We sell outdoor leisure goods and want a portable tabletop gas barbecue grill with a lid, for small gardens, balconies and camping. It is for families of three or four, who light it, cook, empty the fat and store it without help.

1. Volume: 20,000 a year.
2. Closed and without its hose, no more than 550 mm deep, 520 mm wide and 440 mm high.
3. No more than 15 kg without the gas cylinder, so that one adult can carry it.
4. Cooking surface of at least 1,100 cm², bearing 100 N of food, with 120 mm clear above its middle when shut.
5. At least 3 kW on propane at 37 mbar. The low setting gives half of that or less.
6. It lights without matches, has one control, and a knock can't turn the gas on.
7. Gas comes from cylinders with a POL valve, through a hose set to EN 16436 with 8 mm bore. The hose ends in a G 1/4 left-hand swivel nut with cone, EN 560.
8. Owners change the hose with one spanner, at 10 to 20 Nm, and must be able to reach the joint for a soap test.
9. It collects at least 0.3 litres of fat, which is taken out by hand with the grill standing and the hose connected.
10. After an hour at full flame, a bare hand can work the lid and the control, and a wooden table is unmarked.
11. The lid stays open by itself, and the grill then stands safely on a 10 degree slope.
12. It lives outdoors; rain may fall on it while hot.

The maker is a general metal-goods works. In house or through regular suppliers it can have forging, extrusion, spinning, sand, die and investment casting, presswork, tube work, machining, welding, plastics and rubber moulding, enamelling, plating and painting, and the usual catalogue parts.

## Design

**What the brief fixes**

- Heat: 3 kW is the floor, so I aim at 3.6 kW.
- Weight: about 13 kg of grill and 100 N of food put some 230 N on the table.
- Hose nut: 20 Nm, with no second spanner to hold against it.
- Sides: knob in front, hose behind. The fat has to leave by a third side.
- Heat path: a hot bowl stands just above a gas tap and a wooden table.

**Choices that shape the grill**

| Question | Chosen | Alternative, and why it loses |
|---|---|---|
| Shell | Die-cast aluminium, 3.5 mm | 4 mm cast iron: 0.5 m² × 29 kg/m² is over 14 kg, nearly the whole allowance. 1 mm steel is lighter than the aluminium (7.9 against 9.5 kg/m²), but lugs, ribs, bosses, drain and chimney become separate welded pieces |
| Burner | Ring, 210 mm on its centreline | One straight tube: two rows of ports would fit, but they heat a strip of the round grate, and the tube crosses over the drain in the middle |
| Fat | Cup drawn out to the left | Rear: it meets the hose. Front: it meets the knob |
| Hose torque | Hexagon held in the base | Feed pipe alone: 20 Nm on an 8 × 1 tube is 20,000 / 68.7 = 291 MPa in shear, and 304 yields near 120 |
| Bowl mount | Sprung, on ceramic spacers | Screws clamping the ceramic directly: 3 kN each, against growth that has to slide |

**A round body in two halves**

Lid and bowl share a flattened ball, 460 mm across. A hollow in front takes the handle within the outline. The lid turns on two 6 mm pins behind the rim and opens to 100 degrees. It balances at an estimated 75 degrees, so it then leans on its stop. The open chimney reaches about 187 mm behind the closed grill, which the owner has to leave free.

The grate is 426 mm across, less the front hollow: about 1,320 cm². Its longest bar runs 365 mm from edge to edge and is 10 mm deep and 8.3 mm wide on average. All 100 N on one bar gives 9,125 Nmm / 138 mm³ = 66 MPa; ordinary grey iron breaks near 200. A solid 14 mm band in the grate lies over the flame ports and keeps drips off them.

**Gas and flame**

A 0.92 mm jet has 0.665 mm². Propane at 37 mbar leaves at about 63 m/s; with a discharge coefficient of 0.9 that is 0.038 l/s, or 3.6 kW at 95 MJ/m³.

Insects nesting in the mixing tube could drive the flame back out at its air holes, next to the tap. A cap of stainless mesh, with 1 mm openings and 0.4 mm wire, therefore covers the holes and the tube's lower end. It stands 1.2 mm off the tube and has about 66 × 18 × 0.51 = 600 mm² open, but each hole draws only through the mesh over it and the gap round its rim. For all four that is 4 × (64 × 0.51 + 28 × 1.2) = 265 mm², hardly more than the 254 mm² in the holes. Its eye is 1 mm wider than the jet's boss, so no gap there can pass 1 mm. The hot bowl carries the eye 105 × 21e-6 × 210 = 0.46 mm outward, nearly all of its 0.5 mm of play. The 0.04 mm left can't cover the scatter of castings and welds, so before release the eye must be moved 0.23 mm nearer the grill's middle, to share the growth between both sides, and the tolerances added up. First samples must then show that it doesn't bind on the boss. The mesh still costs some primary air, so both flames must be tested with it.

The jet blows up an 18 mm mixing tube with four 9 mm air holes. The ring has 153 ports of 1.5 mm, 270 mm² in all. Five port places over the tube stay blank, because there the ring's roof turns the stream. The spark tip stands 2 mm above a port.

A bought push-and-turn tap contains the piezo striker. The knob must go in 3 mm before it leaves off.

**Holding the inlet against the spanner**

The inlet adapter is 14 mm hexagon bar. Two cheeks cast in the base, about 6 mm thick, stand along its upright flats with 0.05 mm of play each. At 20 Nm a cheek takes at least 20,000 / 8.1 = 2.5 kN. In walls of 5 mm I estimate 125 MPa, against a yield of 160: a factor of only 1.3. If the jaw gives way, the gas pipe twists, so its walls are 6 mm: by the same estimate at most 125 × 5 / 6 = 104 MPa. That only just reaches the usual factor of 1.5, so a cast sample must still hold 20 Nm. A saddle clamps the hexagon up into a cast vee. Thread and cone stand outside the skirt, within reach of soap and spanner.

**Keeping heat off the table, tap and hand**

The bowl stands on four 12 mm steatite spacers, with about 9 mm of air between its wall and the base. At 115 mm from the middle and 210 K of warming, it grows 115 × 21e-6 × 210 = 0.5 mm. Radial slots in the base allow 1.5 mm each way.

Each screw is tightened home on a 20 mm steel sleeve, so its torque never reaches the ceramic. Three disc springs fill the 2.5 mm that remain. Each is pressed 0.22 mm, which gives 410 × 0.22 / 0.34, about 270 N, and the mount can slide.

The handle stands on 4 mm mica spacers, 2 mm clear of the lid. I expect 110 to 140 °C at its inserts, which phenolic bears and polyamide would not bear well.

**Fat**

Fat runs down the bowl to a 64 mm drain in its middle. A 104 mm cover screens the drain, and air still rises beneath it. The cup below holds about 196 cm² × 22 mm = 0.43 litres to the brim. Ramps on its carrier pick it up from the table, a tab stops it under the drain, and two dimples hold it. The feed pipe passes beside the cup, not over it.

**Pieces and processes at 20,000 a year**

| Piece | Material | Process | What it asks of the shape |
|---|---|---|---|
| Lid, bowl | Aluminium A380 | Die cast, drilled, painted | Even walls, draft, parting at the rim |
| Base | Aluminium A380 | Die cast, drilled, powder coated | Shell, arch and jaw all open downward |
| Grate | Cast iron | Green sand, enamelled | Flat parting, tapered bars |
| Handle | Phenolic | Pressed over brass inserts | Draft, moderate walls |
| Knob; feet | PA6-GF30; PA6 | Injection moulded | Cored walls, thin ribs |
| Burner ring | Stainless 304 | Two bent tube halves, drilled, welded | Ports clear of the seams |
| Mixing tube; feed pipe | Stainless 304 | Sawn and drilled; bent | Stock tube, square ends; one bend |
| Plate, post, cover legs, saddle | Stainless 304 | Stamped | Holes clear of bends |
| Cover cap, cup | Stainless 304 | Drawn and trimmed | Tapered walls, generous radii |
| Carrier | Galvanised DX51D | Blanked and bent | Simple bends at the edges |
| Hose adapter | Brass C360 | Turned from hexagon bar | Flats left as drawn |

Bought: tap, jet, insect screen, electrode, thermometer, ceramic spacers, sleeves, springs, mica, pipe union, hose set with regulator, hinge pins, clips, brass inserts, washers and screws. The thermometer's window is borosilicate, for rain on a hot lid.

**Order of assembly**

1. Braze adapter to pipe, and join the pipe loosely to the tap.
2. Screw the tap into the base, clamp the adapter with the saddle, then tighten the union, so that the clamp doesn't twist a tight joint. Push on the knob.
3. Screw burner and electrode into the bowl. Slip the insect screen onto the mixing tube from below and crimp its collar.
4. Lower the bowl onto its spacers, the mixing tube over the jet. Fit sleeves, slide washers, springs and screws from below, and plug in the spark lead.
5. Add carrier, feet, cup, drain cover and grate.
6. Fit thermometer and handle to the lid, then pin it on. Add the hose and test for leaks, spark and both flames.

**Check against the brief**

| Need | Verdict |
|---|---|
| 1 Volume | Met: dies and moulds for most pieces, stock tube and bar for the rest |
| 2 Size | Met: 493 deep, 460 wide, 394 mm high |
| 3 Mass | Met: about 13 kg; it has no separate carrying handle |
| 4 Cooking space | Met: 1,320 cm², 141 mm clear, 66 MPa at 100 N |
| 5 Heat | Full flame met: 3.6 kW. Low flame, estimated at 43%, to be tested, and both flames with the mesh on |
| 6 Lighting | One knob and push-to-turn met; spark to be tested |
| 7 Gas connection | Met: POL regulator for 37 mbar, EN 16436 hose of 8 mm bore, G 1/4 left-hand nut with cone to EN 560 |
| 8 Hose change | One spanner and access met, the nut standing about 19 mm clear of the skirt; the jaw to be tested at 20 Nm |
| 9 Fat | Met: 0.43 litres, out to the left by hand |
| 10 Hand and table | Not shown: handle, knob and table to be measured after an hour at full flame. The cup's floor is only 7 mm above the wood; if that marks, the cup needs a heat shield beneath it |
| 11 Open lid | Stays open at 100 degrees, by estimate still 100 - 75 - 10 = 15 past balance on the slope; tipping, estimated at about 30 degrees, to be tested, as is sliding on the nylon feet, which need a friction of tan 10° = 0.18 |
| 12 Weather | Materials chosen for it; to be tested |

Trade-offs I accept:

- On a 30 mbar propane regulator the jet gives only 3.2 kW.
- The mixing tube has no shutter.
- The ring needs two welds that a single rolled tube would halve.
- The spark returns through the bowl's mount, so those seats must stay bare of coating.

Not accepted but open: the bowl's hottest place has to be measured on first samples. If it is more than the alloy or its paint can bear, a steel shield must go between burner and bowl.

design.py (build123d, millimetres) builds the pieces and their assembly, and ends with product, the parts list, where each made piece names the folder of its shop programs. Its other words: bodies: what moves as one, the first standing still; joins: how the copies of a body hold; joints: a tree, each at 0 in the pose drawn; after: joints that move first; holds_by: the pair that keeps a setting, or hand, or load; flexible: thin and springy; stops: copies that meet at the end of a range; followers: pushed along until they touch; cables: drawn only; order: each copy with the way it comes from, and how far; show: about six seconds of the product at work; gas: the working gas of a hot-air engine; comes_out: pulls right out; carries: the load of its use; yearly: how many are made in a year; spec: the ratings, loads, sizes and flows of such a product; turn: leaves its place by turning. Part 1 of 2:

FILE: design.py
"""Portable tabletop gas barbecue with one ring burner, 3.6 kW."""
from functools import cache
from math import atan, cos, degrees, hypot, radians, sin, sqrt, tan

from build123d import *


UP = (Align.CENTER, Align.CENTER, Align.MIN)
DOWN = (Align.CENTER, Align.CENTER, Align.MAX)

# Shell, common to lid and bowl; heights from each one's rim
SEAM = 210  # the lid's rim above the table
RIM_GAP = 1
BODY_R, DOME_H = 230, 135
DOME_DIP = 3  # the ellipse's centre lies past the rim, for draft
WALL, DRAFT, CORE_DRAFT, RIB_DRAFT, SEAT_DRAFT = 3.5, 2, 3, 1.3, 0.55
CAST_R, MOULD_R = 1, 0.7  # inside corners
SCOOP_Y, SCOOP_R, SCOOP_LEAN, SCOOP_EDGE = -161, 410, 5, 3

# Lid
CHIMNEY_Y, CHIMNEY_TOP, CHIMNEY_D, CHIMNEY_TAPER, LIP_R = 146, 184, 66, 12, 1.8
FLARE_TOP, FLARE_Y, FLARE_R = 133, 149, 72
NIB_W, NIB_H, NIB_OUT = 3.5, 10, 1.5
GAUGE_Y, POCKET_D, POCKET_DEPTH, POCKET_TAPER = -119, 57, 8, 23
HINGE_Y, HOOD_HALF, HOOD_R, HOOD_SLOPE = 246, 74, 17, 15
CHEEK, LUG_T, LUG_R, LUG_PLAY, LID_OPEN = 4.5, 6.5, 10, 1, 100
LUG_X = HOOD_HALF - CHEEK - LUG_PLAY - LUG_T / 2
PIN_D, PIN_L, PIN_HEAD, PIN_K, PIN_CROSS, PIN_END = 6, 22, 10, 2, 1.6, 3.2  # clevis pin ISO 2341 B
PIN_HOLE, CLIP_WIRE, CLIP_L = 6.2, 1.2, 24

# Handle
HANDLE_Z, HANDLE_H, HANDLE_R, HANDLE_HALF, HANDLE_DRAFT = 0.5, 31, 220, 134, 1
HANDLE_SCREW_X, HANDLE_PAD_R = 115, 9.5
HANDLE_SCREW_Z = HANDLE_Z + HANDLE_H / 2
HANDLE_SEAT_Y, HANDLE_FACE_Y, HANDLE_SEAT_W, HANDLE_HOLE = -169.5, -178, 10, 5.5  # square seats inside and outside the lid
MICA_D, MICA_BORE, MICA_SPACER, MICA_WASHER, HANDLE_GAP, HANDLE_POCKET = 10, 4.3, 4, 1.5, 2, 13  # mica and air keep the lid's heat from the handle
INSERT_Y = HANDLE_FACE_Y - MICA_SPACER
INSERT_D, INSERT_L, INSERT_THREAD = 6.3, 8.5, 7

# Thermometer
GAUGE_D, GAUGE_H, GAUGE_BACK_D, DIAL_D = 52, 7, 49.5, 48
STUD_D, STUD_L, STEM_D, STEM_L, DIAL_Z, DIAL_SWEEP, DIAL_TICKS = 8, 10, 4, 50, 3.5, 270, 19

# Inside the bowl; depths below its rim
BOWL_Z = SEAM - RIM_GAP
GRATE_SEAT, BURNER_SEAT, COVER_SEAT = 19, 109, 123
RIB_ANGLES, RIB_R, RIB_T, RIB_RAMP = [90 + 67.5 * k for k in range(-2, 3)], 200, 2.5, 54
PAD_ANGLES, PAD_L = (-35, -145), 30
DRAIN_D, SPOUT_END = 64, 144  # fat runs down its wall, and secondary air rises through its middle
MOUNT_R, MOUNT_FACE, MOUNT_TOP, MOUNT_D = 115, 121, 104, 11
BOSS_D, PEG_D, PEG_H = 9, 4, 7

# Grate
GRATE_R, GRATE_T, GRATE_RIM, GRATE_DRAFT, GRATE_PLAY = 213, 10, 10, 4, 1.5
GRATE_FRONT, SLOT_W, SLOT_PITCH, SLOTS, DRIP_BAND = 9, 13, 22, 18, 14

# Burner, electrode and drain cover
RING_R, RING_D, RING_WALL, RING_Z, PORTS, PORT_D, PORT_LAND = 105, 22, 1, 146, 160, 1.5, 0.05
BAFFLE = 5  # ports left out over the mixing tube, where the ring's roof turns the stream
MIXER_D, MIXER_WALL, MIXER_L, MIXER_TOP, AIR_D, AIR_Z = 18, 1, 85, 141, 9, 12
MIXER_HOLE, MIXER_CLEAR = 18.25, 19.5
SCREEN_D, SCREEN_H, SCREEN_T, SCREEN_COLLAR, SCREEN_EYE, SCREEN_MESH, SCREEN_WIRES = 22, 19, 0.8, 5, 15, 1, 48  # keeps insects out of the mixing tube
PLATE_W, PLATE_FRONT, PLATE_R, PLATE_HOLES, PLATE_REACH = 42, 14, 5, 26, 21
STRAP_T, STRAP_W, BEND_R, STRAP_END = 1.5, 18, 2, 8
POST_FOOT, POST_TOP, POST_SCREW_Y, POST_HOLE = 13, 16, 84, 5.5  # the wide hole takes up the welded ring's scatter
POST_H = RING_Z - RING_D / 2 - (BOWL_Z - BURNER_SEAT)
SPARK_PORT, SPARK_GAP, SPARK_R, SPARK_SCREW = -12, 2, 85, 15
SPARK_ANGLE = -90 + SPARK_PORT * 360 / PORTS
CERAMIC_D, CERAMIC_UP, CERAMIC_DOWN, SPARK_WIRE, TERMINAL_D, TERMINAL_L, BRACKET_T = 7, 50, 25, 2.5, 4, 9, 1.2
CAP_D, CAP_H, CAP_T, CAP_R, CAP_TAPER = DRAIN_D + 40, 8, 0.8, 5, 15
LEGS_HALF, LEGS_H, LEGS_HOLE, PEG_HOLE = 40, 24, 52, 5.5

# Base; heights above the table
FOOT_R, FOOT_D, FOOT_H = 281, 39, 15
BASE_R, BASE_DRAFT, BASE_EDGE, LEG_HALF, ROOT_R = 178.5, 2.5, 1.5, 27, 18
DECK_SLOPE = 19.5
RIDGE_R, RIDGE_Z, RIDGE_ROUND, OPENING_R, OPENING_Z, BASE_WALL = 130, 88, 6, 102, 77, 3
KNOB_Z, ARCH_R, ARCH_HALF, PANEL_Y = 45, 23, 26.5, -161
MARK_Y, MARK_D, MARK_DEPTH = (-160, -170), 5, 0.5
TAP_Y, HATCH_HALF, HATCH_Z, NOTCH_W = -157, 75, 42, 26
JAW_Y, JAW_Z, JAW_W, JAW_T, JAW_R = 143, 37, 38, 6, 0.7  # a jaw inside the skirt holds the inlet's hexagon against the hose nut's 20 Nm
JAW_PLAY, JAW_ROOF = 0.05, 0.4  # at the hexagon's flats, and over it
VEE_W, VEE_T, VEE_DEPTH = 12, 4, 2.5  # the hexagon's seat over the saddle
INSULATOR_D, INSULATOR_BORE, INSULATOR_H, SEAT_D, SEAT_T = 20, 8.5, 12, 22, 3.5
MOUNT_SLOT_L, MOUNT_SLOT_W = 11, 8.6  # radial slots centre the bowl and let it grow when hot
SLEEVE_BORE, SLEEVE_D, SLEEVE_L = 5.3, 8, 20  # the bowl's screws are tightened home on sleeves, whose length sets the springs
SEAT_Z = BOWL_Z - MOUNT_FACE - INSULATOR_H
PLASTIC_WALL, FOOT_BORE, RIB_PLASTIC = 2.5, 11, 1.2
DIMPLE_X, DIMPLE_R, DIMPLE_DEPTH = (FOOT_D + FOOT_BORE) / 4, 6, 0.7  # a dimple in the foot's sole, under a rib, sinks the gate's vestige
KNOB_Y, KNOB_L, KNOB_D, KNOB_TIP_D = -169, 41, 42, 39
HUB_D, KNOB_SEAT, INDEX_W, INDEX_L = 14.5, 8, 1.6, 12
SPRING_T, SPRING_BITE, SPRING_BARB = 0.3, 0.2, 0.3  # the knob's spring insert

# Carrier and grease cup; their y points out through the hatch, on the base's left side
CARRIER_Z, CARRIER_T, CARRIER_X, CARRIER_Y, CARRIER_SIDE = 29, 1.2, 150, 126, 45
EAR_R, EAR_W, GAP_HALF, TAB_H, TAB_W = 250, 24, 59, 9, 40
RAMP_W, RAMP_L, RAMP_ANGLE = 16, 24, 25  # the ramps pick the cup's rim up from the table
AIR_SLOT_X, AIR_SLOT_L, AIR_SLOT_W, AIR_SLOT_PITCH, AIR_SLOTS = 108, 56, 8, 20, 7
CUP_Y, CUP_L, CUP_W, CUP_H, CUP_T, CUP_RIM = 47, 190, 112, 22, 0.8, 14
CUP_CORNER, CUP_R, CUP_TAPER = 22, 3.5, 8
PULL_Y, PULL_W, PULL_LIP, PULL_TAPER = 208, 70, 10, 15  # the cup's pull stands out of the base
CATCH_X, CATCH_Y, CATCH_R, CATCH_H, CATCH_NOTCH = 64.5, 110, 5, 1.4, 8  # dimples in its rim drop into notches in the carrier
STOP_Y = CUP_Y - CUP_L / 2 - CUP_RIM

# Gas train
TAP_HOLES, TAP_HOUSE, TAP_BACK, TAP_PIPE, TAP_INLET, TAP_PUSH, TAP_TURN = 33, 24, 32, 17, 30, 3, 210
SPINDLE_D, SPINDLE_FLAT, SPINDLE_OUT, PLUG_D, GAS_WAY, LOW_GROOVE = 8, 6.5, 32, 12, 6, 0.5
SOCKET = SPINDLE_OUT - (TAP_Y - KNOB_Y)
JET_BACK, JET_UP, JET_BOSS, JET_BORE = -TAP_Y - RING_R, 17, 14, 0.92  # 3.6 kW on propane at 37 mbar, or on butane at 30
PIEZO_L, PIEZO_W, PIEZO_PIN = 56, 11, 7
PIPE_D, PIPE_WALL, PIPE_BEND, PIPE_X, PIPE_END_Y = 8, 1, 20, 68, 130
UNION_D, UNION_PITCH, UNION_THREAD, UNION_SOCKET, UNION_MOUTH, UNION_CONE = 14, 1.5, 10, 7, 10.1, 24  # compression union ISO 8434-1, 8 L
NUT_AF, NUT_L, NUT_ENGAGED, NUT_BACK = 17, 15, 8, 3  # both union nuts
SADDLE_Y, SADDLE_HOLE, SADDLE_RISE, SADDLE_PLAY = 129, 17, 6, 1.2
SADDLE_FREE = 5  # degrees that its feet are overbent, so that the screws draw it onto the adapter
ADAPTER_AF, ADAPTER_HEX, ADAPTER_L, ADAPTER_SOCKET, BRAZE_GAP = 14, 60, 73, 9, 0.05
ADAPTER_R = ADAPTER_AF / sqrt(3)  # to the hexagon's corners
INLET_D, INLET_PITCH, INLET_MOUTH, INLET_CONE, RELIEF_D, RELIEF_W = 13.16, 1.337, 9.5, 45, 11, 3  # gas inlet G 1/4 left hand with cone, EN 560
NIPPLE_BORE, NIPPLE_L = 5, 9
NECK_L, BARB_D, BARB_L, BARBS = 4, 9, 6, 3  # nozzle for EN 16436 hose of 8 bore
HOSE_D, HOSE_BORE = 13, 8
HOSE_STRAIGHT, HOSE_LEADS = 24, (92, 50)
HOSE_BOWS = [(160, 325, 0), (410, 355, 3), (375, 180, 6), (725, 10, 7)]
REGULATOR_AT, REGULATOR_ANGLE, REGULATOR_D, REGULATOR_H, FERRULE_L = (440, -192, 12), -140, 56, 30, 18

# Pan head screws ISO 7045: head diameter, head height, pitch, clearance hole (ISO 273)
SCREWS = {4: (8, 3.1, 0.7, 4.5), 5: (9.5, 3.7, 0.8, 5.5)}
# Toothed lock washers DIN 6797 A: bore, outside, thickness
WASHERS = {4: (4.3, 8, 0.5), 5: (5.3, 10, 0.6), 8: (8.4, 15, 0.8)}
WIDE_WASHER, SLIDE_WASHER = (5.3, 15, 1), (8.4, 24, 2)  # ISO 7093 M5 and M8
DISC_BORE, DISC_D, DISC_T, DISC_H, DISCS = 8.2, 16, 0.6, 1.05, 3  # disc springs DIN 2093 B 16, stacked alternately
DISC_FITTED = (SLEEVE_L - INSULATOR_H - SEAT_T - SLIDE_WASHER[2]) / DISCS  # each is pressed half flat


def slope(angle):
    return tan(radians(angle))


def spoke(r, angle, z=0):
    return Vector(r * cos(radians(angle)), r * sin(radians(angle)), z)


def diagonals(r, z=0):
    return [spoke(r, angle, z) for angle in range(45, 360, 90)]


def dome_z(r, inset=0):
    return (DOME_H + DOME_DIP - inset) * sqrt(1 - (r / (BODY_R - inset)) ** 2) - DOME_DIP


def deck_z(r):
    """Height of the base's sloping top."""
    return RIDGE_Z - (r - RIDGE_R) * slope(DECK_SLOPE)


GAUGE_TILT = degrees(atan(dome_z(GAUGE_Y + 0.5) - dome_z(GAUGE_Y - 0.5)))
GAUGE = Location((0, GAUGE_Y, dome_z(GAUGE_Y)), (GAUGE_TILT, 0, 0)) * Pos(0, 0, -POCKET_DEPTH)
TAP = Location((0, TAP_Y, KNOB_Z), (90, 0, 0))
UNION = Pos(TAP_INLET, TAP_Y + TAP_PIPE, KNOB_Z) * Rot(0, 90, 0)
PIPE = Pos(TAP_INLET - UNION_SOCKET, TAP_Y + TAP_PIPE, KNOB_Z)
PIPE_LEGS = PIPE_X - PIPE.position.X, PIPE_END_Y - PIPE.position.Y
SADDLE = Pos(PIPE_X, SADDLE_Y, KNOB_Z + ADAPTER_R + SADDLE_RISE)
ADAPTER = Pos(PIPE_X, PIPE_END_Y - ADAPTER_SOCKET, KNOB_Z) * Rot(-90, 0, 0)
HEXAGON = ADAPTER * Rot(0, 0, 30)  # two flats stand upright
INLET = ADAPTER * Pos(0, 0, ADAPTER_L)
NOZZLE = INLET * Pos(0, 0, NIPPLE_L + 1)
CARRIER = Pos(0, 0, CARRIER_Z) * Rot(0, 0, 90)
REGULATOR = Pos(REGULATOR_AT) * Rot(0, 0, REGULATOR_ANGLE)
TAIL = REGULATOR * Rot(0, -90, 0) * Pos(0, 0, 1)

SADDLE_SCREWS = [(SADDLE * Pos(x, 0, 0)).position for x in (-SADDLE_HOLE, SADDLE_HOLE)]
BURNER_SCREWS = [Vector(x, PLATE_REACH - RING_R, -BURNER_SEAT) for x in (-PLATE_HOLES / 2, PLATE_HOLES / 2)] + [Vector(0, POST_SCREW_Y, -BURNER_SEAT)]
SPARK_AT, SPARK_SCREW_AT = (spoke(r, SPARK_ANGLE, -BURNER_SEAT) for r in (SPARK_R, SPARK_R - SPARK_SCREW))
COVER_PEGS = [Vector(x, 0, -COVER_SEAT) for x in (-LEGS_HOLE, LEGS_HOLE)]


def hole(at, along, d, depth):
    return {"at": tuple(at), "along": tuple(along), "d": d, "depth": depth}


def tapped(at, along, size, thread, depth):
    return {**hole(at, along, size - SCREWS[size][2], depth), "tap": size, "tap_depth": thread}


LID_HOLES = [
    *[hole((s * HOOD_HALF, HINGE_Y, 0), (-s, 0, 0), PIN_HOLE, PIN_L) for s in (-1, 1)],
    *[hole((s * HANDLE_SCREW_X, HANDLE_SEAT_Y - 12, HANDLE_SCREW_Z), (0, 1, 0), HANDLE_HOLE, 15) for s in (-1, 1)],
    hole(GAUGE.position, -Plane(GAUGE).z_dir, STUD_D + 0.5, 8)]
BOWL_HOLES = [
    *[hole((s * (LUG_X + LUG_T / 2), HINGE_Y, RIM_GAP), (-s, 0, 0), PIN_HOLE, LUG_T + 3) for s in (-1, 1)],
    *[tapped(p, (0, 0, 1), 5, 11, 14) for p in diagonals(MOUNT_R, -MOUNT_FACE)],
    *[tapped(p, (0, 0, -1), 4, 9, 12) for p in BURNER_SCREWS + [SPARK_SCREW_AT]]]
BASE_HOLES = [
    *[tapped(p, (0, 0, 1), 5, 11, 14) for p in diagonals(FOOT_R, FOOT_H)],
    *[tapped(p, (0, 0, 1), 4, 9, 12) for p in diagonals(EAR_R, CARRIER_Z) + SADDLE_SCREWS],
    *[hole((x, PANEL_Y, KNOB_Z), (0, 1, 0), d, 10) for x, d in ((-TAP_HOLES / 2, SCREWS[4][3]), (0, SPINDLE_D + 4), (TAP_HOLES / 2, SCREWS[4][3]))]]

AIR_HOLES = [hole(spoke(MIXER_D / 2, angle, AIR_Z), -spoke(1, angle), AIR_D, MIXER_D + AIR_D / 2) for angle in (0, 90)]  # primary air, crosswise round the jet


def turned(*outline):
    """A solid of revolution about z from its (r, z) outline."""
    with BuildPart() as solid:
        with BuildSketch(Plane.XZ):
            Polygon(*outline, align=None)
        revolve(axis=Axis.Z)
    return solid.part


def sharp(solid, inside=True):
    """The solid's sharp inside corners, or else its sharp outside edges."""
    normals = {edge: [] for edge in solid.edges()}
    for face in solid.faces():
        for edge in face.edges():
            normals[edge].append(face.normal_at(edge @ 0.5))
    kinks = {edge: n[0] - n[-1] for edge, n in normals.items()}
    return ShapeList(edge for edge, kink in kinks.items() if kink.length > 0.3 and solid.is_inside(edge @ 0.5 + kink * 0.1) == inside)


def boss(at, d, length, draft=DRAFT):
    """A drafted boss with its face at the point; it widens upward, or downward if the length is negative."""
    return turned((0, 0), (d / 2, 0), (d / 2 + abs(length) * slope(draft), length), (0, length)).moved(Pos(at))


def bowl_boss(at, d, length, run=0):
    """The same on the bowl's curved floor; run draws it out along y."""
    with BuildPart() as solid:
        for z in (0, length / 2, length):
            with BuildSketch(Plane(Vector(at) + (0, 0, z))):
                width = d + 2 * abs(z) * slope(CORE_DRAFT)
                SlotCenterToCenter(run, width, rotation=90) if run else Circle(width / 2)
        loft()
    return solid.part


def ring_washer(bore, outside, t):
    return turned((bore / 2, 0), (outside / 2, 0), (outside / 2, t), (bore / 2, t))


def drilled(h):
    """What the drill, and the tap after it, take out."""
    r, major, thread = h["d"] / 2, h.get("tap", 0) / 2, h.get("tap_depth")
    mouth = [(major, -1), (major, thread), (r, thread)] if thread else [(r, -1)]
    return turned((0, -1), *mouth, (r, h["depth"] - r / slope(59)), (0, h["depth"])).moved(Plane(h["at"], z_dir=h["along"]).location)


def wedge(half, crease, draft=DRAFT, reach=60):
    """A slab along y that is thickest at the height crease, and tapers above and below it."""
    thin = half - reach * slope(draft)
    with BuildPart() as slab:
        with BuildSketch(Plane.XZ):
            Polygon((half, crease), (thin, crease + reach), (-thin, crease + reach), (-half, crease), (-thin, crease - reach), (thin, crease - reach), align=None)
        extrude(amount=2 * BODY_R, both=True)
    return slab.part


def folded(corners, width, t=STRAP_T):
    """Strip that is bent along y, from the (x, z) corners of its middle plane."""
    with BuildPart() as strip:
        with BuildSketch(Plane.XZ):
            with BuildLine():
                FilletPolyline(*corners, radius=BEND_R + t / 2)
            trace(line_width=t)
        extrude(amount=width / 2, both=True)
    return strip.part


@cache
def dome(inset=0):
    """Half of the flattened ball, reaching past the rim."""
    with BuildPart() as half:
        with BuildSketch(Plane.XZ):
            r, top = BODY_R - inset, DOME_H - inset
            with BuildLine():
                Bezier((r, -DOME_DIP), (r, top), (0, top), weights=[1, sqrt(0.5), 1])  # a quarter ellipse
                Polyline((0, top), (0, -DOME_DIP), (r, -DOME_DIP))
            make_face()
        revolve(axis=Axis.Z)
    return half.part


@cache
def scoop(inset=0):
    """The hollow in the front: a wide cone that leans back from the rim."""
    r = SCOOP_R + inset - 20 * slope(SCOOP_LEAN)
    return boss((0, SCOOP_Y - SCOOP_R, -20), 2 * r, DOME_H + 40, SCOOP_LEAN)


@cache
def shell_form(inset=0):
    """The scooped dome that lid and bowl share; inset gives the room inside."""
    with BuildPart() as form:
        add(dome(inset))
        add(scoop(inset), mode=Mode.SUBTRACT)
        if not inset:
            split(bisect_by=Plane.XY)
        fillet([e for e in form.edges().filter_by(GeomType.BSPLINE) if e.center().Z > 1], SCOOP_EDGE - inset / 2)
    return form.part


@cache
def chimney(inset=0):
    """The chimney's cone, with the flare that runs out into the dome."""
    def on_cone(angle, z):
        return spoke(CHIMNEY_D / 2 - inset + (CHIMNEY_TOP - z) * slope(CHIMNEY_TAPER), angle, z) + (0, CHIMNEY_Y, 0)

    def on_dome(p):
        return Vector(p.X, p.Y, dome_z(hypot(p.X, p.Y), inset))

    def rail(angle):
        corner = on_cone(angle, FLARE_TOP)
        for _ in range(8):
            corner = on_cone(angle, on_dome(corner).Z)
        toe = on_dome(spoke(FLARE_R - inset, angle) + (0, FLARE_Y, 0))
        return Edge.make_bezier(on_cone(angle, FLARE_TOP - inset), corner, toe * 0.996)

    def ring(points):
        return Wire(Edge.make_spline(points, periodic=True, parameters=list(range(len(points) + 1))))

    angles = range(90, 450, 15)
    rails = [rail(angle) for angle in angles]
    flare = [ring([r.position_at(k / 8) for r in rails]) for k in range(9)]
    lip = [(0, 0)] if inset else [(1 - sin(radians(a)), 1 - cos(radians(a))) for a in range(0, 91, 18)]  # the mouth's rounded edge
    mouth = [ring([on_cone(angle, CHIMNEY_TOP - LIP_R * down) - spoke(LIP_R * back, angle) for angle in angles]) for back, down in lip]
    root = ring([spoke(FLARE_R / 2, angle, HOOD_R) + (0, CHIMNEY_Y, 0) for angle in angles])
    skins = [Shell.make_loft(rings, len(rings) == 2) for rings in (mouth, [mouth[-1], flare[0]], flare, [flare[-1], root]) if len(rings) > 1]
    return Solid(Shell([Face(mouth[0]), *[f for skin in skins for f in skin.faces()], Face(root)])).fix()


def hood(inset=0):
    """The hinge's hood behind the lid, from the rim up."""
    r, front = HOOD_R - inset, HINGE_Y - 50
    crown = Vector(HINGE_Y, 0) + spoke(r, 90 - HOOD_SLOPE)
    with BuildPart() as form:
        with BuildSketch(Plane.YZ):
            with BuildLine():
                Polyline((HINGE_Y + r, 0), (front, 0), (front, crown.Y + (crown.X - front) * slope(HOOD_SLOPE)), crown)
                CenterArc((HINGE_Y, 0), r, 0, 90 - HOOD_SLOPE)
            make_face()
        extrude(amount=HOOD_HALF + 1, both=True)
        add(wedge(HOOD_HALF - inset * CHEEK / WALL, 0), mode=Mode.INTERSECT)
    return form.part

def pocket(inset=0):
    """The thermometer's pocket, tapered so that it draws upward."""
    floor = POCKET_D - 2 * POCKET_DEPTH * slope(POCKET_TAPER) + 2 * inset * slope(45 - POCKET_TAPER / 2)
    return boss((0, 0, -inset), floor, 2 * POCKET_DEPTH, POCKET_TAPER).moved(GAUGE)


def cheeks():
    """The four cheeks that carry the hinge pins."""
    inner, lean = LUG_X - LUG_T / 2 - LUG_PLAY, HOOD_R * slope(DRAFT)
    outer = HOOD_HALF - CHEEK
    with BuildPart() as plates:
        with BuildSketch(Plane.XZ):
            Polygon((outer + lean, -HOOD_R), (HOOD_HALF - lean, -HOOD_R), (HOOD_HALF, 0), (outer, 0), align=None)
            Polygon((inner - CHEEK + lean, -HOOD_R), (inner - lean, -HOOD_R), (inner, 0), (inner - CHEEK, 0), align=None)
            mirror(about=Plane.YZ)
        extrude(amount=-2 * HINGE_Y)
        with Locations((0, HINGE_Y, 0)):
            Cylinder(HOOD_R, 3 * HOOD_HALF, rotation=(0, 90, 0), mode=Mode.INTERSECT)
    return plates.part

def handle_seat():
    """A pad on the hollow, square to the handle's screw; it runs down to the rim, so that it draws."""
    r = HANDLE_SEAT_W / 2 + 0.2
    foot = r + HANDLE_SCREW_Z * slope(DRAFT)
    with BuildPart() as pad:
        with BuildSketch(Plane.XZ.offset(-HANDLE_SEAT_Y)):
            with BuildLine():
                arch = CenterArc((0, HANDLE_SCREW_Z), r, DRAFT, 180 - 2 * DRAFT)
                Polyline(arch @ 1, (-foot, 0), (foot, 0), arch @ 0)
            make_face()
        extrude(amount=15)
        split(bisect_by=Plane((0, HANDLE_FACE_Y, HANDLE_SCREW_Z), z_dir=(0, 1, -slope(SEAT_DRAFT))))
    return pad.part


@cache
def lid_outside():
    with BuildPart() as outside:
        add([shell_form(), chimney(), hood()])
        add(pocket(), mode=Mode.SUBTRACT)
        fillet(sharp(outside.part), CAST_R)
        with Locations((-HANDLE_SCREW_X, 0), (HANDLE_SCREW_X, 0)):  # their roots are drawn sharp
            add(handle_seat())
    return outside.part


@cache
def lid_room():
    with BuildPart() as room:
        add([shell_form(WALL), chimney(WALL)])
        add(pocket(WALL), mode=Mode.SUBTRACT)
        with BuildSketch(Plane.XY.offset(-DOME_DIP)):  # seats for the handle's screws
            with Locations(*[(s * HANDLE_SCREW_X, HANDLE_SEAT_Y - (HANDLE_SCREW_Z + DOME_DIP) * slope(SEAT_DRAFT)) for s in (-1, 1)]):
                Trapezoid(HANDLE_SEAT_W + 14, 12, 60, align=(Align.CENTER, Align.MAX))
        extrude(amount=DOME_H, taper=-SEAT_DRAFT, mode=Mode.SUBTRACT)
        fillet(sharp(room.part, False).filter_by_position(Axis.Z, 0, DOME_H), CAST_R)
        with BuildSketch(Plane.XY.offset(CHIMNEY_TOP)):  # nibs in the mouth
            with Locations((0, CHIMNEY_Y)), PolarLocations(CHIMNEY_D / 2 - NIB_OUT, 3, 30):
                SlotOverall(2 * WALL, NIB_W)
        extrude(amount=-NIB_H, taper=DRAFT, mode=Mode.SUBTRACT)
    return room.part


@cache
def hood_room():
    with BuildPart() as room:
        add(hood(WALL))
        add(boss((0, 0, -1), 2 * BODY_R + 1, 2 * HOOD_R, CORE_DRAFT), mode=Mode.SUBTRACT)
        with BuildSketch(Plane.XZ):  # inner cheeks
            with Locations(*[(s * (LUG_X - LUG_T / 2 - LUG_PLAY - CHEEK / 2), 0) for s in (-1, 1)]):
                Trapezoid(CHEEK + 4 * HOOD_R * slope(DRAFT), 2 * HOOD_R, 90 - DRAFT, rotation=180, align=(Align.CENTER, Align.MAX))
        extrude(amount=-2 * HINGE_Y, mode=Mode.SUBTRACT)
        fillet(sharp(room.part, False).filter_by_position(Axis.Z, 1, DOME_H), CAST_R)
    return room.part


def make_lid():
    with BuildPart() as lid:
        add(lid_outside())
        add([lid_room(), hood_room()], mode=Mode.SUBTRACT)
        add(cheeks())
        add([drilled(h) for h in LID_HOLES], mode=Mode.SUBTRACT)
    return lid.part


HANDLE = Pos(0, INSERT_Y, HANDLE_SCREW_Z)
INSERTS = [Location((s * HANDLE_SCREW_X, 0, 0), (-90, 0, 0)) for s in (-1, 1)]


@cache
def handle_blank():
    """The band with a pad at each end, before its face is cut to the dome's curve."""
    with BuildPart() as hollow:
        Cylinder(HANDLE_R, 3 * HANDLE_H)
        with BuildSketch(Plane.XZ.offset(-SCOOP_Y)):
            with Locations(*[(s * (HANDLE_SCREW_X + HANDLE_H / 2), HANDLE_SCREW_Z) for s in (-1, 1)]):
                SlotCenterToCenter(HANDLE_H, 2 * HANDLE_PAD_R)
        extrude(amount=BODY_R + SCOOP_Y, taper=-HANDLE_DRAFT, mode=Mode.SUBTRACT)
    with BuildPart() as blank:
        with BuildSketch(Plane.XZ.offset(BODY_R + 1)):
            with Locations((0, HANDLE_SCREW_Z)):
                RectangleRounded(2 * HANDLE_HALF, HANDLE_H, 2)
        extrude(amount=-BODY_R - SCOOP_Y, taper=HANDLE_DRAFT)
        add(hollow.part, mode=Mode.SUBTRACT)
        add(scoop(-HANDLE_GAP), mode=Mode.INTERSECT)
        with BuildSketch(Plane.XZ.offset(-INSERT_Y)):  # pockets round the spacers, open below
            with Locations(*[(s * HANDLE_SCREW_X, HANDLE_SCREW_Z - HANDLE_H / 2) for s in (-1, 1)]):
                SlotCenterToCenter(HANDLE_H, HANDLE_POCKET, rotation=90)
        extrude(amount=INSERT_Y - SCOOP_Y, taper=-HANDLE_DRAFT, mode=Mode.SUBTRACT)
    return blank.part.moved(HANDLE.inverse())


def make_handle():
    with BuildPart() as handle:
        add(handle_blank())
        add(dome().moved(HANDLE.inverse()), mode=Mode.INTERSECT)
        with Locations(*INSERTS):
            Cylinder(INSERT_D / 2, INSERT_L, align=DOWN, mode=Mode.SUBTRACT)
    return handle.part


def make_insert():
    with BuildPart() as insert:
        Cylinder(INSERT_D / 2, INSERT_L, align=DOWN)  # its knurl is drawn plain
        Cylinder(4 / 2, INSERT_THREAD, align=DOWN, mode=Mode.SUBTRACT)
    return insert.part


def make_handle_spacer():
    return ring_washer(MICA_BORE, MICA_D, MICA_SPACER)


def make_handle_washer():
    return ring_washer(MICA_BORE, MICA_D, MICA_WASHER)


def bowl_form(inset=0):
    return mirror(shell_form(inset), Plane.XY, mode=Mode.PRIVATE)


def bowl_openings():
    """The drain, and the holes for mixing tube and electrode, all cored from above."""
    return [bowl_boss((0, 0, -SPOUT_END), DRAIN_D, 20),
            bowl_boss((0, -RING_R, -MOUNT_FACE - 2), MIXER_CLEAR, 20),
            bowl_boss(SPARK_AT - (0, 0, 19), CERAMIC_D + 0.7, 21)]


def hinge_lug():
    """A lug on the bowl; its back face stops the open lid."""
    back = spoke(1, -LID_OPEN)
    pin = Vector(HINGE_Y, RIM_GAP)
    with BuildPart() as lug:
        with BuildSketch(Plane.YZ):
            Polygon((HINGE_Y - 60, 0), (HINGE_Y - 60, -65), pin + back * (HOOD_R + 6), pin + back * RIM_GAP / -back.Y, align=None)
            with Locations((HINGE_Y, 0)):
                Circle(LUG_R)
        extrude(amount=LUG_T, both=True)
        add(wedge(LUG_T / 2, 0, RIB_DRAFT, 70), mode=Mode.INTERSECT)
    return lug.part


def grate_rib():
    """A rib with a ledge for the grate, and a ramp up to the wall that centres it."""
    step = GRATE_R + GRATE_PLAY
    with BuildPart() as rib:
        with BuildSketch(Plane.XZ):
            Polygon((RIB_R, -GRATE_SEAT), (RIB_R - 6, -GRATE_SEAT - 60), (BODY_R, -GRATE_SEAT - 60),
                    (BODY_R, (BODY_R - step) * slope(RIB_RAMP) - GRATE_SEAT), (step, -GRATE_SEAT), align=None)
        extrude(amount=2 * RIB_T, both=True)
        with BuildSketch(Plane.YZ):
            Trapezoid(RIB_T + 160 * slope(RIB_DRAFT), 80, 90 - RIB_DRAFT, align=(Align.CENTER, Align.MAX))
        extrude(amount=BODY_R, mode=Mode.INTERSECT)
    return rib.part


@cache
def bowl_room():
    with BuildPart() as room:
        add(bowl_form(WALL))
        add([*[grate_rib().rotate(Axis.Z, angle) for angle in RIB_ANGLES],
             *[bowl_boss(p, BOSS_D, -30) for p in BURNER_SCREWS + [SPARK_SCREW_AT] + diagonals(MOUNT_R, -MOUNT_TOP)],
             *[bowl_boss(p, PEG_D + 2, -20, STRAP_W - PEG_D - 2) for p in COVER_PEGS],  # the drain cover drops over two pegs onto these seats
             *[bowl_boss(p + (0, 0, PEG_H), PEG_D, -PEG_H - 1) for p in COVER_PEGS],
             bowl_boss((0, -RING_R, -BURNER_SEAT), MIXER_CLEAR + 2 * WALL, -20),
             bowl_boss(SPARK_AT, CERAMIC_D + 2 * WALL, -20)], mode=Mode.SUBTRACT)
        floor = room.faces().sort_by(SortBy.AREA)[-1]
        fillet([e for e in sharp(room.part, False) if e in floor.edges() and e.center().Z < 0], CAST_R)
    return room.part


@cache
def bowl_outside():
    with BuildPart() as outside:
        add(bowl_form())
        with Locations((-LUG_X, 0), (LUG_X, 0)):
            add(hinge_lug())
        add([bowl_boss(p, MOUNT_D, 10) for p in diagonals(MOUNT_R, -MOUNT_FACE)])
        add(bowl_boss((0, 0, -SPOUT_END), DRAIN_D + 2 * WALL - 1, 13))
        fillet(sharp(outside.part).filter_by_position(Axis.Z, -SPOUT_END, -1), CAST_R)
        with Locations(*[Rot(0, 0, angle) * Pos(BODY_R - WALL / 2 - 0.3, 0, 0) for angle in PAD_ANGLES]):  # the lid lies on these pads
            Box(WALL - 1.5, PAD_L, RIM_GAP, align=UP)
    return outside.part


def make_bowl():
    with BuildPart() as bowl:
        add(bowl_outside())
        add(bowl_room(), mode=Mode.SUBTRACT)
        add(bowl_openings(), mode=Mode.SUBTRACT)
        add([drilled(h) for h in BOWL_HOLES], mode=Mode.SUBTRACT)
    return bowl.part


def grate_slots():
    """Each slot's x and the y of its two ends; a solid band over the burner keeps drips off the ports."""
    edge, band = GRATE_RIM + SLOT_W / 2, (DRIP_BAND + SLOT_W) / 2
    for k in range(SLOTS):
        x = (k - (SLOTS - 1) / 2) * SLOT_PITCH
        rear = sqrt((GRATE_R - edge) ** 2 - x * x)
        front = max(-rear, SCOOP_Y - SCOOP_R + sqrt((SCOOP_R + GRATE_FRONT + edge) ** 2 - x * x))
        breaks = [s * sqrt(r * r - x * x) for r in (RING_R - band, RING_R + band) if r > abs(x) for s in (-1, 1)]
        ends = [front, *sorted(breaks), rear]
        yield from ((x, a, b) for a, b in zip(ends[::2], ends[1::2]))


def make_grate():
    with BuildPart() as grate:
        with BuildSketch() as plan:
            Circle(GRATE_R)
            with Locations((0, SCOOP_Y - SCOOP_R)):
                Circle(SCOOP_R + GRATE_FRONT, mode=Mode.SUBTRACT)
            fillet([v for v in plan.vertices() if v.Y < -1], GRATE_RIM)
        extrude(amount=GRATE_T, taper=GRATE_DRAFT)
        with BuildSketch(Plane.XY.offset(GRATE_T)):
            for x, a, b in grate_slots():
                with Locations((x, (a + b) / 2)):
                    SlotCenterToCenter(b - a, SLOT_W + 2 * GRATE_T * slope(GRATE_DRAFT), rotation=90)
        extrude(amount=-GRATE_T, taper=GRATE_DRAFT, mode=Mode.SUBTRACT)
    return grate.part


def port_places(blank=0):
    """The ports of one half of the ring, clear of its seams; blank leaves so many out in the middle."""
    return [spoke(RING_R, k * 360 / PORTS, RING_D / 2) for k in range(1, PORTS // 2) if abs(k - PORTS / 4) >= blank / 2]


def ring_section(r):
    """The tube's section."""
    with BuildSketch() as section:
        Circle(r)
        split(bisect_by=Plane.XZ.offset(PORT_LAND - r))
    return section.sketch


def half_ring(ports):
    with BuildPart() as half:
        with BuildSketch(Plane.XZ):
            with Locations((RING_R, 0)):
                add(ring_section(RING_D / 2))
                add(ring_section(RING_D / 2 - RING_WALL), mode=Mode.SUBTRACT)
        revolve(axis=Axis.Z, revolution_arc=180)
        with Locations(*ports):
            Cylinder(PORT_D / 2, 4 * RING_WALL, mode=Mode.SUBTRACT)
    return half.part


def make_ring_rear():
    return half_ring(port_places())


def make_ring_front():
    with BuildPart() as half:
        add(half_ring(port_places(BAFFLE)))
        with Locations((0, RING_R, 0)):  # for the mixing tube
            Cylinder(MIXER_HOLE / 2, RING_D, align=DOWN, mode=Mode.SUBTRACT)
    return half.part


def make_mixing_tube():
    with BuildPart() as tube:
        Cylinder(MIXER_D / 2, MIXER_L, align=UP)
        Cylinder(MIXER_D / 2 - MIXER_WALL, MIXER_L, align=UP, mode=Mode.SUBTRACT)
        add([drilled(h) for h in AIR_HOLES], mode=Mode.SUBTRACT)
    return tube.part


def make_insect_screen():
    """A cap of woven mesh over the mixing tube's air holes and lower end; its eye lets the jet's boss in."""
    r, grip, eye, t, top = SCREEN_D / 2, MIXER_D / 2, SCREEN_EYE / 2, SCREEN_T, SCREEN_H + SCREEN_COLLAR
    with BuildPart() as screen:
        add(turned((eye, -t), (r, -t), (r, SCREEN_H), (grip + t, SCREEN_H), (grip + t, top), (grip, top),
                   (grip, SCREEN_H - t), (r - t, SCREEN_H - t), (r - t, 0), (eye, 0)))
        with BuildSketch(Plane.XY.offset(1)):  # only the mesh's upright wires are drawn
            with PolarLocations(r - t / 2, SCREEN_WIRES):
                Rectangle(2 * t, SCREEN_MESH)
        extrude(amount=SCREEN_H - 3, mode=Mode.SUBTRACT)
    return screen.part


PLATE_CORNERS = [(x, y, PLATE_R) for x, y in ((-PLATE_W / 2, -PLATE_FRONT), (PLATE_W / 2, -PLATE_FRONT), (PLATE_W / 2, PLATE_REACH + STRAP_END), (-PLATE_W / 2, PLATE_REACH + STRAP_END))]


def rounded_outline(corners):
    """A face from (x, y, radius) corners."""
    with BuildSketch() as outline:
        Polygon(*[c[:2] for c in corners], align=None)
        for x, y, r in corners:
            if r:
                fillet(outline.vertices().sort_by_distance((x, y, 0))[0], r)
    return outline.sketch


def make_burner_plate():
    with BuildPart() as plate:
        with BuildSketch():
            add(rounded_outline(PLATE_CORNERS))
            Circle(MIXER_HOLE / 2, mode=Mode.SUBTRACT)
            with Locations((-PLATE_HOLES / 2, PLATE_REACH), (PLATE_HOLES / 2, PLATE_REACH)):
                Circle(SCREWS[4][3] / 2, mode=Mode.SUBTRACT)
        extrude(amount=STRAP_T)
    return plate.part


def hat(half, height, hole_x):
    """Corners of a strap shaped like a hat, with its feet on z = 0."""
    side = [(hole_x + STRAP_END, STRAP_T / 2), (half, STRAP_T / 2), (half, height - STRAP_T / 2)]
    return [(-x, z) for x, z in side] + side[::-1]


POST_WAY = [(-STRAP_END, STRAP_T / 2), (POST_FOOT, STRAP_T / 2), (POST_FOOT, POST_H - STRAP_T / 2), (POST_FOOT + POST_TOP, POST_H - STRAP_T / 2)]
LEGS_WAY = hat(LEGS_HALF, LEGS_H, LEGS_HOLE)
SADDLE_WAY = hat((ADAPTER_AF + STRAP_T) / 2 + SADDLE_PLAY, SADDLE_RISE + 2 * ADAPTER_R + STRAP_T, SADDLE_HOLE)


def strap(corners, holes, d=SCREWS[4][3]):
    with BuildPart() as piece:
        add(folded(corners, STRAP_W))
        with Locations(*[(x, 0) for x in holes]):
            Cylinder(d / 2, 4 * STRAP_T, mode=Mode.SUBTRACT)
    return piece.part


def make_burner_post():
    return strap(POST_WAY, [0], POST_HOLE)


def make_cover_legs():
    return strap(LEGS_WAY, [-LEGS_HOLE, LEGS_HOLE], PEG_HOLE)


def make_pipe_saddle():
    return strap(SADDLE_WAY, [-SADDLE_HOLE, SADDLE_HOLE])


def cap_form(out=0, past=0):
    """The inside of the cap as it is drawn, crown down on z = 0; out gives its outside."""
    r = CAP_D / 2 - CAP_H * slope(CAP_TAPER) - CAP_T + out * slope(45 - CAP_TAPER / 2)
    with BuildPart() as form:
        add(boss((0, 0, -out), 2 * r, CAP_H + out + past, CAP_TAPER))
        fillet(form.edges().group_by(Axis.Z)[0], CAP_R + out)
    return form.part


def make_cover_cap():
    with BuildPart() as cap:
        add(cap_form(CAP_T))
        add(cap_form(0, 1), mode=Mode.SUBTRACT)
    return cap.part


def base_plan(inset):
    tip = FOOT_D / 2 - inset
    lean = degrees(atan((LEG_HALF - FOOT_D / 2) / (FOOT_R - BASE_R)))
    side = Vector(FOOT_R, 0) + spoke(tip, 90 - lean)
    heel = side + spoke(FOOT_R / 2, 180 - lean)
    with BuildSketch() as leg:
        with BuildLine():
            Polyline(side, heel, (heel.X, -heel.Y), (side.X, -side.Y))
            ThreePointArc((side.X, -side.Y), (FOOT_R + tip, 0), side)
        make_face()
    with BuildSketch() as plan:
        Circle(BASE_R - inset, align=Align.CENTER)
        with PolarLocations(0, 4, 45):
            add(leg.sketch)
        fillet([v for v in plan.vertices() if hypot(v.X, v.Y) < BASE_R + 1 and abs(v.Y) > 1], ROOT_R + inset)
    return plan.sketch


@cache
def base_form(inset=0):
    """The ring with its four legs, under a top that rises to a ridge and dishes in; inset gives the room below."""
    end, drop = FOOT_R + FOOT_D, inset / cos(radians(DECK_SLOPE))
    top = turned((0, 0), (end, 0), (end, deck_z(end) - drop), (RIDGE_R, RIDGE_Z - drop), (OPENING_R - 3, OPENING_Z - drop - 1), (0, OPENING_Z - drop - 1))
    top = top.fillet(RIDGE_ROUND - inset, top.edges().group_by(Axis.Z)[-1])
    with BuildPart() as form:
        with BuildSketch(Plane.XY.offset(FOOT_H)):
            add(base_plan(inset))
        extrude(amount=RIDGE_Z, taper=BASE_DRAFT)
        add(top, mode=Mode.INTERSECT)
        deck = form.faces().filter_by(GeomType.CONE).sort_by(SortBy.AREA)[-1]
        fillet([e for e in deck.edges() if max((e @ 0).Z, (e @ 1).Z) < OPENING_Z], BASE_EDGE)
    return form.part

def base_notches():
    """The knob's arch in front, the cup's hatch on the left, the inlet's jaw and seat behind, and the slots for the bowl's sleeves."""
    with BuildPart() as notches:
        with BuildSketch(Plane.XZ.offset(-PANEL_Y + 6)):
            with BuildLine():
                arch = CenterArc((0, KNOB_Z), ARCH_R, 6, 168)
                Polyline(arch @ 1, (-ARCH_HALF, FOOT_H), (ARCH_HALF, FOOT_H), arch @ 0)
            make_face()
        extrude(amount=20)
        with BuildSketch(Plane.YZ.offset(-RIDGE_R - 20)) as hatch:
            with Locations((0, FOOT_H)):
                Trapezoid(2 * HATCH_HALF, HATCH_Z - FOOT_H, 87, align=(Align.CENTER, Align.MIN))
            fillet(hatch.vertices().group_by(Axis.Y)[-1], 3)
        extrude(amount=-35)
        with BuildSketch(Plane.XZ.offset(JAW_T - JAW_Y)) as mouth:
            half, eaves = ADAPTER_AF / 2 + JAW_PLAY, KNOB_Z + ADAPTER_R / 2 + JAW_ROOF
            lip = half + (eaves - JAW_Z) * slope(SEAT_DRAFT)
            side = [(lip + (JAW_Z - FOOT_H) * slope(CORE_DRAFT), FOOT_H), (lip, JAW_Z), (half, eaves)]
            Polygon(*[(PIPE_X + x, z) for x, z in side], (PIPE_X, eaves + ADAPTER_R / 2), *[(PIPE_X - x, z) for x, z in side[::-1]], align=None)
            fillet(mouth.vertices().sort_by(Axis.Y)[-3:], CAST_R)
        extrude(amount=JAW_Y - BASE_R)
        with BuildSketch(Plane(HEXAGON)):
            RegularPolygon(ADAPTER_R, 6)
        extrude(amount=STRAP_W)
        with BuildSketch(Plane.XY.offset(SEAT_Z + 0.5)):
            with PolarLocations(MOUNT_R, 4, 45):
                SlotOverall(MOUNT_SLOT_L, MOUNT_SLOT_W)
        extrude(amount=-SEAT_T - 1, taper=-2 * CORE_DRAFT)
    return notches.part

def tap_wall():
    """The recess behind the knob; its back wall is nearly upright where the tap and its screws bear."""
    band, tall, lean = 6, RIDGE_Z - FOOT_H, slope(RIB_DRAFT)
    near = band * slope(SEAT_DRAFT)
    levels = [(FOOT_H, -near - (KNOB_Z - band - FOOT_H) * lean), (KNOB_Z - band, -near), (KNOB_Z + band, near), (RIDGE_Z, near + (RIDGE_Z - KNOB_Z - band) * lean)]
    inner, outer = ARCH_HALF + 0.5, ARCH_HALF + BASE_WALL
    with BuildPart() as recess:
        with BuildSketch(Plane.YZ):
            Polygon((-BODY_R, FOOT_H), *[(PANEL_Y - out, z) for z, out in levels], (-BODY_R, RIDGE_Z), align=None)
        extrude(amount=BASE_R, both=True)
        with BuildSketch(Plane.XZ):
            Polygon((-inner, FOOT_H), (inner, FOOT_H), (inner - tall * lean, RIDGE_Z), (tall * lean - inner, RIDGE_Z), align=None)
        extrude(amount=BODY_R, mode=Mode.INTERSECT)
    with BuildPart() as wall:
        with BuildSketch(Plane.YZ):
            Polygon((-BASE_R, FOOT_H), *[(TAP_Y + out, z) for z, out in levels], (-BASE_R, RIDGE_Z), align=None)
        extrude(amount=BASE_R, both=True)
        with BuildSketch(Plane.XZ):
            Polygon((-outer, FOOT_H), (outer, FOOT_H), (outer + tall * lean, RIDGE_Z), (-outer - tall * lean, RIDGE_Z), align=None)
        extrude(amount=BODY_R, mode=Mode.INTERSECT)
        add(recess.part, mode=Mode.SUBTRACT)
    return wall.part


def inlet_jaw():
    """Two cheeks that run in from the skirt along the hexagon's flats, and the rib that ties them."""
    with BuildPart() as jaw:
        with BuildSketch(Plane((PIPE_X, JAW_Y, JAW_Z))) as plan:
            SlotOverall(JAW_W, JAW_T)
            Rectangle(ADAPTER_AF + 2 * JAW_T, BASE_R - JAW_Y, align=(Align.CENTER, Align.MIN))
            fillet(plan.vertices().group_by(Axis.Y)[1].sort_by(Axis.X)[1:3], 2 * CAST_R)
        extrude(amount=RIDGE_Z - JAW_Z, taper=-RIB_DRAFT)
        with BuildSketch(Plane((PIPE_X, JAW_Y + JAW_T / 2, JAW_Z))):
            RectangleRounded(ADAPTER_AF - CAST_R, BASE_R - JAW_Y, 3 * CAST_R, align=(Align.CENTER, Align.MIN))
        extrude(amount=RIDGE_Z - JAW_Z, taper=RIB_DRAFT, mode=Mode.SUBTRACT)
    return jaw.part


@cache
def base_room():
    with BuildPart() as room:
        add(base_form(BASE_WALL))
        add(tap_wall(), mode=Mode.SUBTRACT)
        add([boss(p, BOSS_D + 1, 25) for p in diagonals(FOOT_R, FOOT_H)], mode=Mode.SUBTRACT)
        add([boss(p, BOSS_D, 25) for p in diagonals(EAR_R, CARRIER_Z) + SADDLE_SCREWS], mode=Mode.SUBTRACT)
        add([boss(p, SEAT_D + 2 * BASE_WALL, 15, CORE_DRAFT) for p in diagonals(MOUNT_R, SEAT_Z - SEAT_T)], mode=Mode.SUBTRACT)
        with BuildSketch(Plane(SADDLE).offset(-SADDLE_RISE - VEE_DEPTH)):  # the saddle clamps the hexagon into this web
            SlotOverall(VEE_W, VEE_T)
        extrude(amount=40, taper=-RIB_DRAFT, mode=Mode.SUBTRACT)
        fillet(sharp(room.part, False).filter_by_position(Axis.Z, FOOT_H + 1, RIDGE_Z), CAST_R)
        add(inlet_jaw(), mode=Mode.SUBTRACT)
        fillet(sharp(room.part, False).filter_by_position(Axis.Z, FOOT_H + 1, RIDGE_Z), JAW_R)
    return room.part


@cache
def base_outside():
    with BuildPart() as outside:
        add(base_form())
        add([boss(p, SEAT_D, 15, CORE_DRAFT) for p in diagonals(MOUNT_R, SEAT_Z)], mode=Mode.SUBTRACT)
        fillet(sharp(outside.part), CAST_R)
        with BuildSketch(Plane.XY.offset(OPENING_Z - 2 * BASE_WALL)):  # the open middle, with room for the mixing tube
            Circle(OPENING_R)
            with Locations((0, -RING_R)):
                Circle(NOTCH_W / 2)
        extrude(amount=RIDGE_Z, mode=Mode.SUBTRACT)
        with Locations(*[Location((0, y, deck_z(-y) - MARK_DEPTH), (DECK_SLOPE, 0, 0)) for y in MARK_Y]):  # the knob is read against these
            Cone(MARK_D / 2, MARK_D / 2 + 1, 2, align=UP, mode=Mode.SUBTRACT)
    return outside.part


def make_base():
    with BuildPart() as base:
        add(base_outside())
        add(base_room(), mode=Mode.SUBTRACT)
        add(base_notches(), mode=Mode.SUBTRACT)
        add([drilled(h) for h in BASE_HOLES], mode=Mode.SUBTRACT)
    return base.part


def make_foot():
    r, w, bore, lean = FOOT_D / 2, PLASTIC_WALL, FOOT_BORE / 2, FOOT_H * slope(1.5)
    with BuildPart() as foot:
        add(turned((bore + lean, 0), (r - lean, 0), (r, FOOT_H), (r - w + lean, FOOT_H), (r - w - lean, w), (bore + w + lean, w),
                   (bore + w - lean, FOOT_H), (SCREWS[5][3] / 2, FOOT_H), (SCREWS[5][3] / 2, FOOT_H - w), (bore, FOOT_H - w)))
        fillet(foot.edges().group_by(Axis.Z)[0].sort_by(SortBy.RADIUS)[-1], 1)
        with BuildSketch(Plane.XY.offset(w)):
            with PolarLocations((r + bore) / 2, 6):
                Rectangle(r - bore - w - 1, RIB_PLASTIC)
        extrude(amount=FOOT_H - w - 1, taper=0.7)
        fillet(sharp(foot.part), MOULD_R)
        with Locations((DIMPLE_X, 0, DIMPLE_DEPTH - DIMPLE_R)):
            Sphere(DIMPLE_R, rotation=(90, 0, 0), mode=Mode.SUBTRACT)
    return foot.part


def d_section(grow):
    """Room for the tap's D spindle, 8 with a flat at 6.5."""
    with BuildSketch() as section:
        Circle(SPINDLE_D / 2 + grow)
        split(bisect_by=Plane.XZ.offset(SPINDLE_D / 2 - SPINDLE_FLAT - grow))
    return section.sketch


def make_knob_spring():
    with BuildPart() as spring:
        with BuildSketch():
            add(d_section(SPRING_T))
            add(d_section(0), mode=Mode.SUBTRACT)
            Rectangle(1.5, SPINDLE_D, align=(Align.CENTER, Align.MAX), mode=Mode.SUBTRACT)  # the open seam
        extrude(amount=KNOB_SEAT)
        with BuildSketch(Plane.YZ):  # the lanced tongue that presses on the flat is drawn as a bump
            with Locations((SPINDLE_FLAT - SPINDLE_D / 2, KNOB_SEAT / 2)):
                Ellipse(SPRING_BITE, KNOB_SEAT / 4)
        extrude(amount=1.5, both=True)
        with BuildSketch(Plane.XZ):  # two barbs that bite into the knob
            r = SPINDLE_D / 2 + SPRING_T
            Polygon((r - SPRING_T / 2, KNOB_SEAT / 2), (r + SPRING_BARB, KNOB_SEAT / 2), (r - SPRING_T / 2, KNOB_SEAT / 2 + 2), align=None)
            mirror(about=Plane.YZ)
        extrude(amount=0.6, both=True)
    return spring.part


def make_knob():
    w = PLASTIC_WALL
    with BuildPart() as knob:
        Cone(KNOB_D / 2, KNOB_TIP_D / 2, KNOB_L, align=UP)
        fillet(knob.edges().group_by(Axis.Z)[-1], 1)
        Cone(KNOB_D / 2 - w, KNOB_TIP_D / 2 - w, KNOB_L - w, align=UP, mode=Mode.SUBTRACT)
        add(boss((0, 0, 0), HUB_D - 1, KNOB_L - w, 0.7))
        with BuildSketch(Plane.XY.offset(KNOB_L - w)):
            with PolarLocations((HUB_D + KNOB_TIP_D - w) / 4 - 0.3, 3, 30):
                Rectangle((KNOB_TIP_D - HUB_D) / 2, RIB_PLASTIC + 0.3)
        extrude(amount=-KNOB_L / 2, taper=0.7)
        fillet(sharp(knob.part), MOULD_R)
        extrude(d_section(SPRING_T), SOCKET, mode=Mode.SUBTRACT)
        Cone(SPINDLE_D / 2 + SPRING_T + 0.3, SPINDLE_D / 2 + SPRING_T + 0.1, SOCKET - KNOB_SEAT, align=UP, mode=Mode.SUBTRACT)
        with BuildSketch(Plane.XY.offset(SOCKET)):
            with Locations((0, -0.5)):
                Circle(2.9)
        extrude(amount=KNOB_L - w - SOCKET, taper=0.7, mode=Mode.SUBTRACT)
        fillet(sharp(knob.part).group_by(Axis.Z)[-1], MOULD_R)
        with Locations((0, KNOB_TIP_D / 2 + 0.2, KNOB_L - INDEX_L)):  # index groove
            Cone(INDEX_W / 2, INDEX_W / 2 + 0.3, INDEX_L, align=UP, mode=Mode.SUBTRACT)
    return knob.part


def make_insulator():
    with BuildPart() as insulator:
        Cylinder(INSULATOR_D / 2, INSULATOR_H, align=UP)
        chamfer(insulator.edges().filter_by(GeomType.CIRCLE), 0.5)
        Hole(INSULATOR_BORE / 2)
    return insulator.part


def make_wide_washer():
    return ring_washer(*WIDE_WASHER)


def make_slide_washer():
    return ring_washer(*SLIDE_WASHER)


def make_bowl_sleeve():
    return ring_washer(SLEEVE_BORE, SLEEVE_D, SLEEVE_L)


def make_disc_spring():
    return turned((DISC_D / 2, 0), (DISC_D / 2, DISC_T), (DISC_BORE / 2, DISC_H), (DISC_BORE / 2, DISC_H - DISC_T))


def air_slots():
    return [(s * AIR_SLOT_X, (k - (AIR_SLOTS - 1) / 2) * AIR_SLOT_PITCH) for s in (-1, 1) for k in range(AIR_SLOTS)]


GAP_Y = STOP_Y - BEND_R - CARRIER_T  # where the stop's bend begins


def carrier_side(flap=0):
    """(x, y, radius) corners of the carrier's right side, with an ear into each leg and the notch for the cup; flap is the ramp in the flat."""
    waist, tip = EAR_W / sqrt(2), spoke(EAR_R + EAR_W / 2, 45)
    rear = [(CARRIER_X, CARRIER_SIDE, 60), (CARRIER_Y, CARRIER_Y - waist, 10), (tip.X + waist / 2, tip.Y - waist / 2, 10),
            (tip.X - waist / 2, tip.Y + waist / 2, 10), (CARRIER_Y - waist, CARRIER_Y, 10)]
    ramp = [(GAP_HALF + RAMP_W, CARRIER_Y, 0), (GAP_HALF + RAMP_W, CARRIER_Y + flap, 0)] if flap else []
    near, far, deep = CATCH_Y - CATCH_NOTCH / 2, CATCH_Y + CATCH_NOTCH / 2, CATCH_X + CATCH_NOTCH
    notch = [(GAP_HALF, far, 1), (deep, far, 2), (deep, near, 2), (GAP_HALF, near, 1)]
    return [(x, -y, r) for x, y, r in rear[::-1]] + rear + ramp + [(GAP_HALF, CARRIER_Y + flap, 0), *notch, (GAP_HALF, GAP_Y, 2)]


def both_sides(corners):
    return corners + [(-x, y, r) for x, y, r in corners[::-1]]
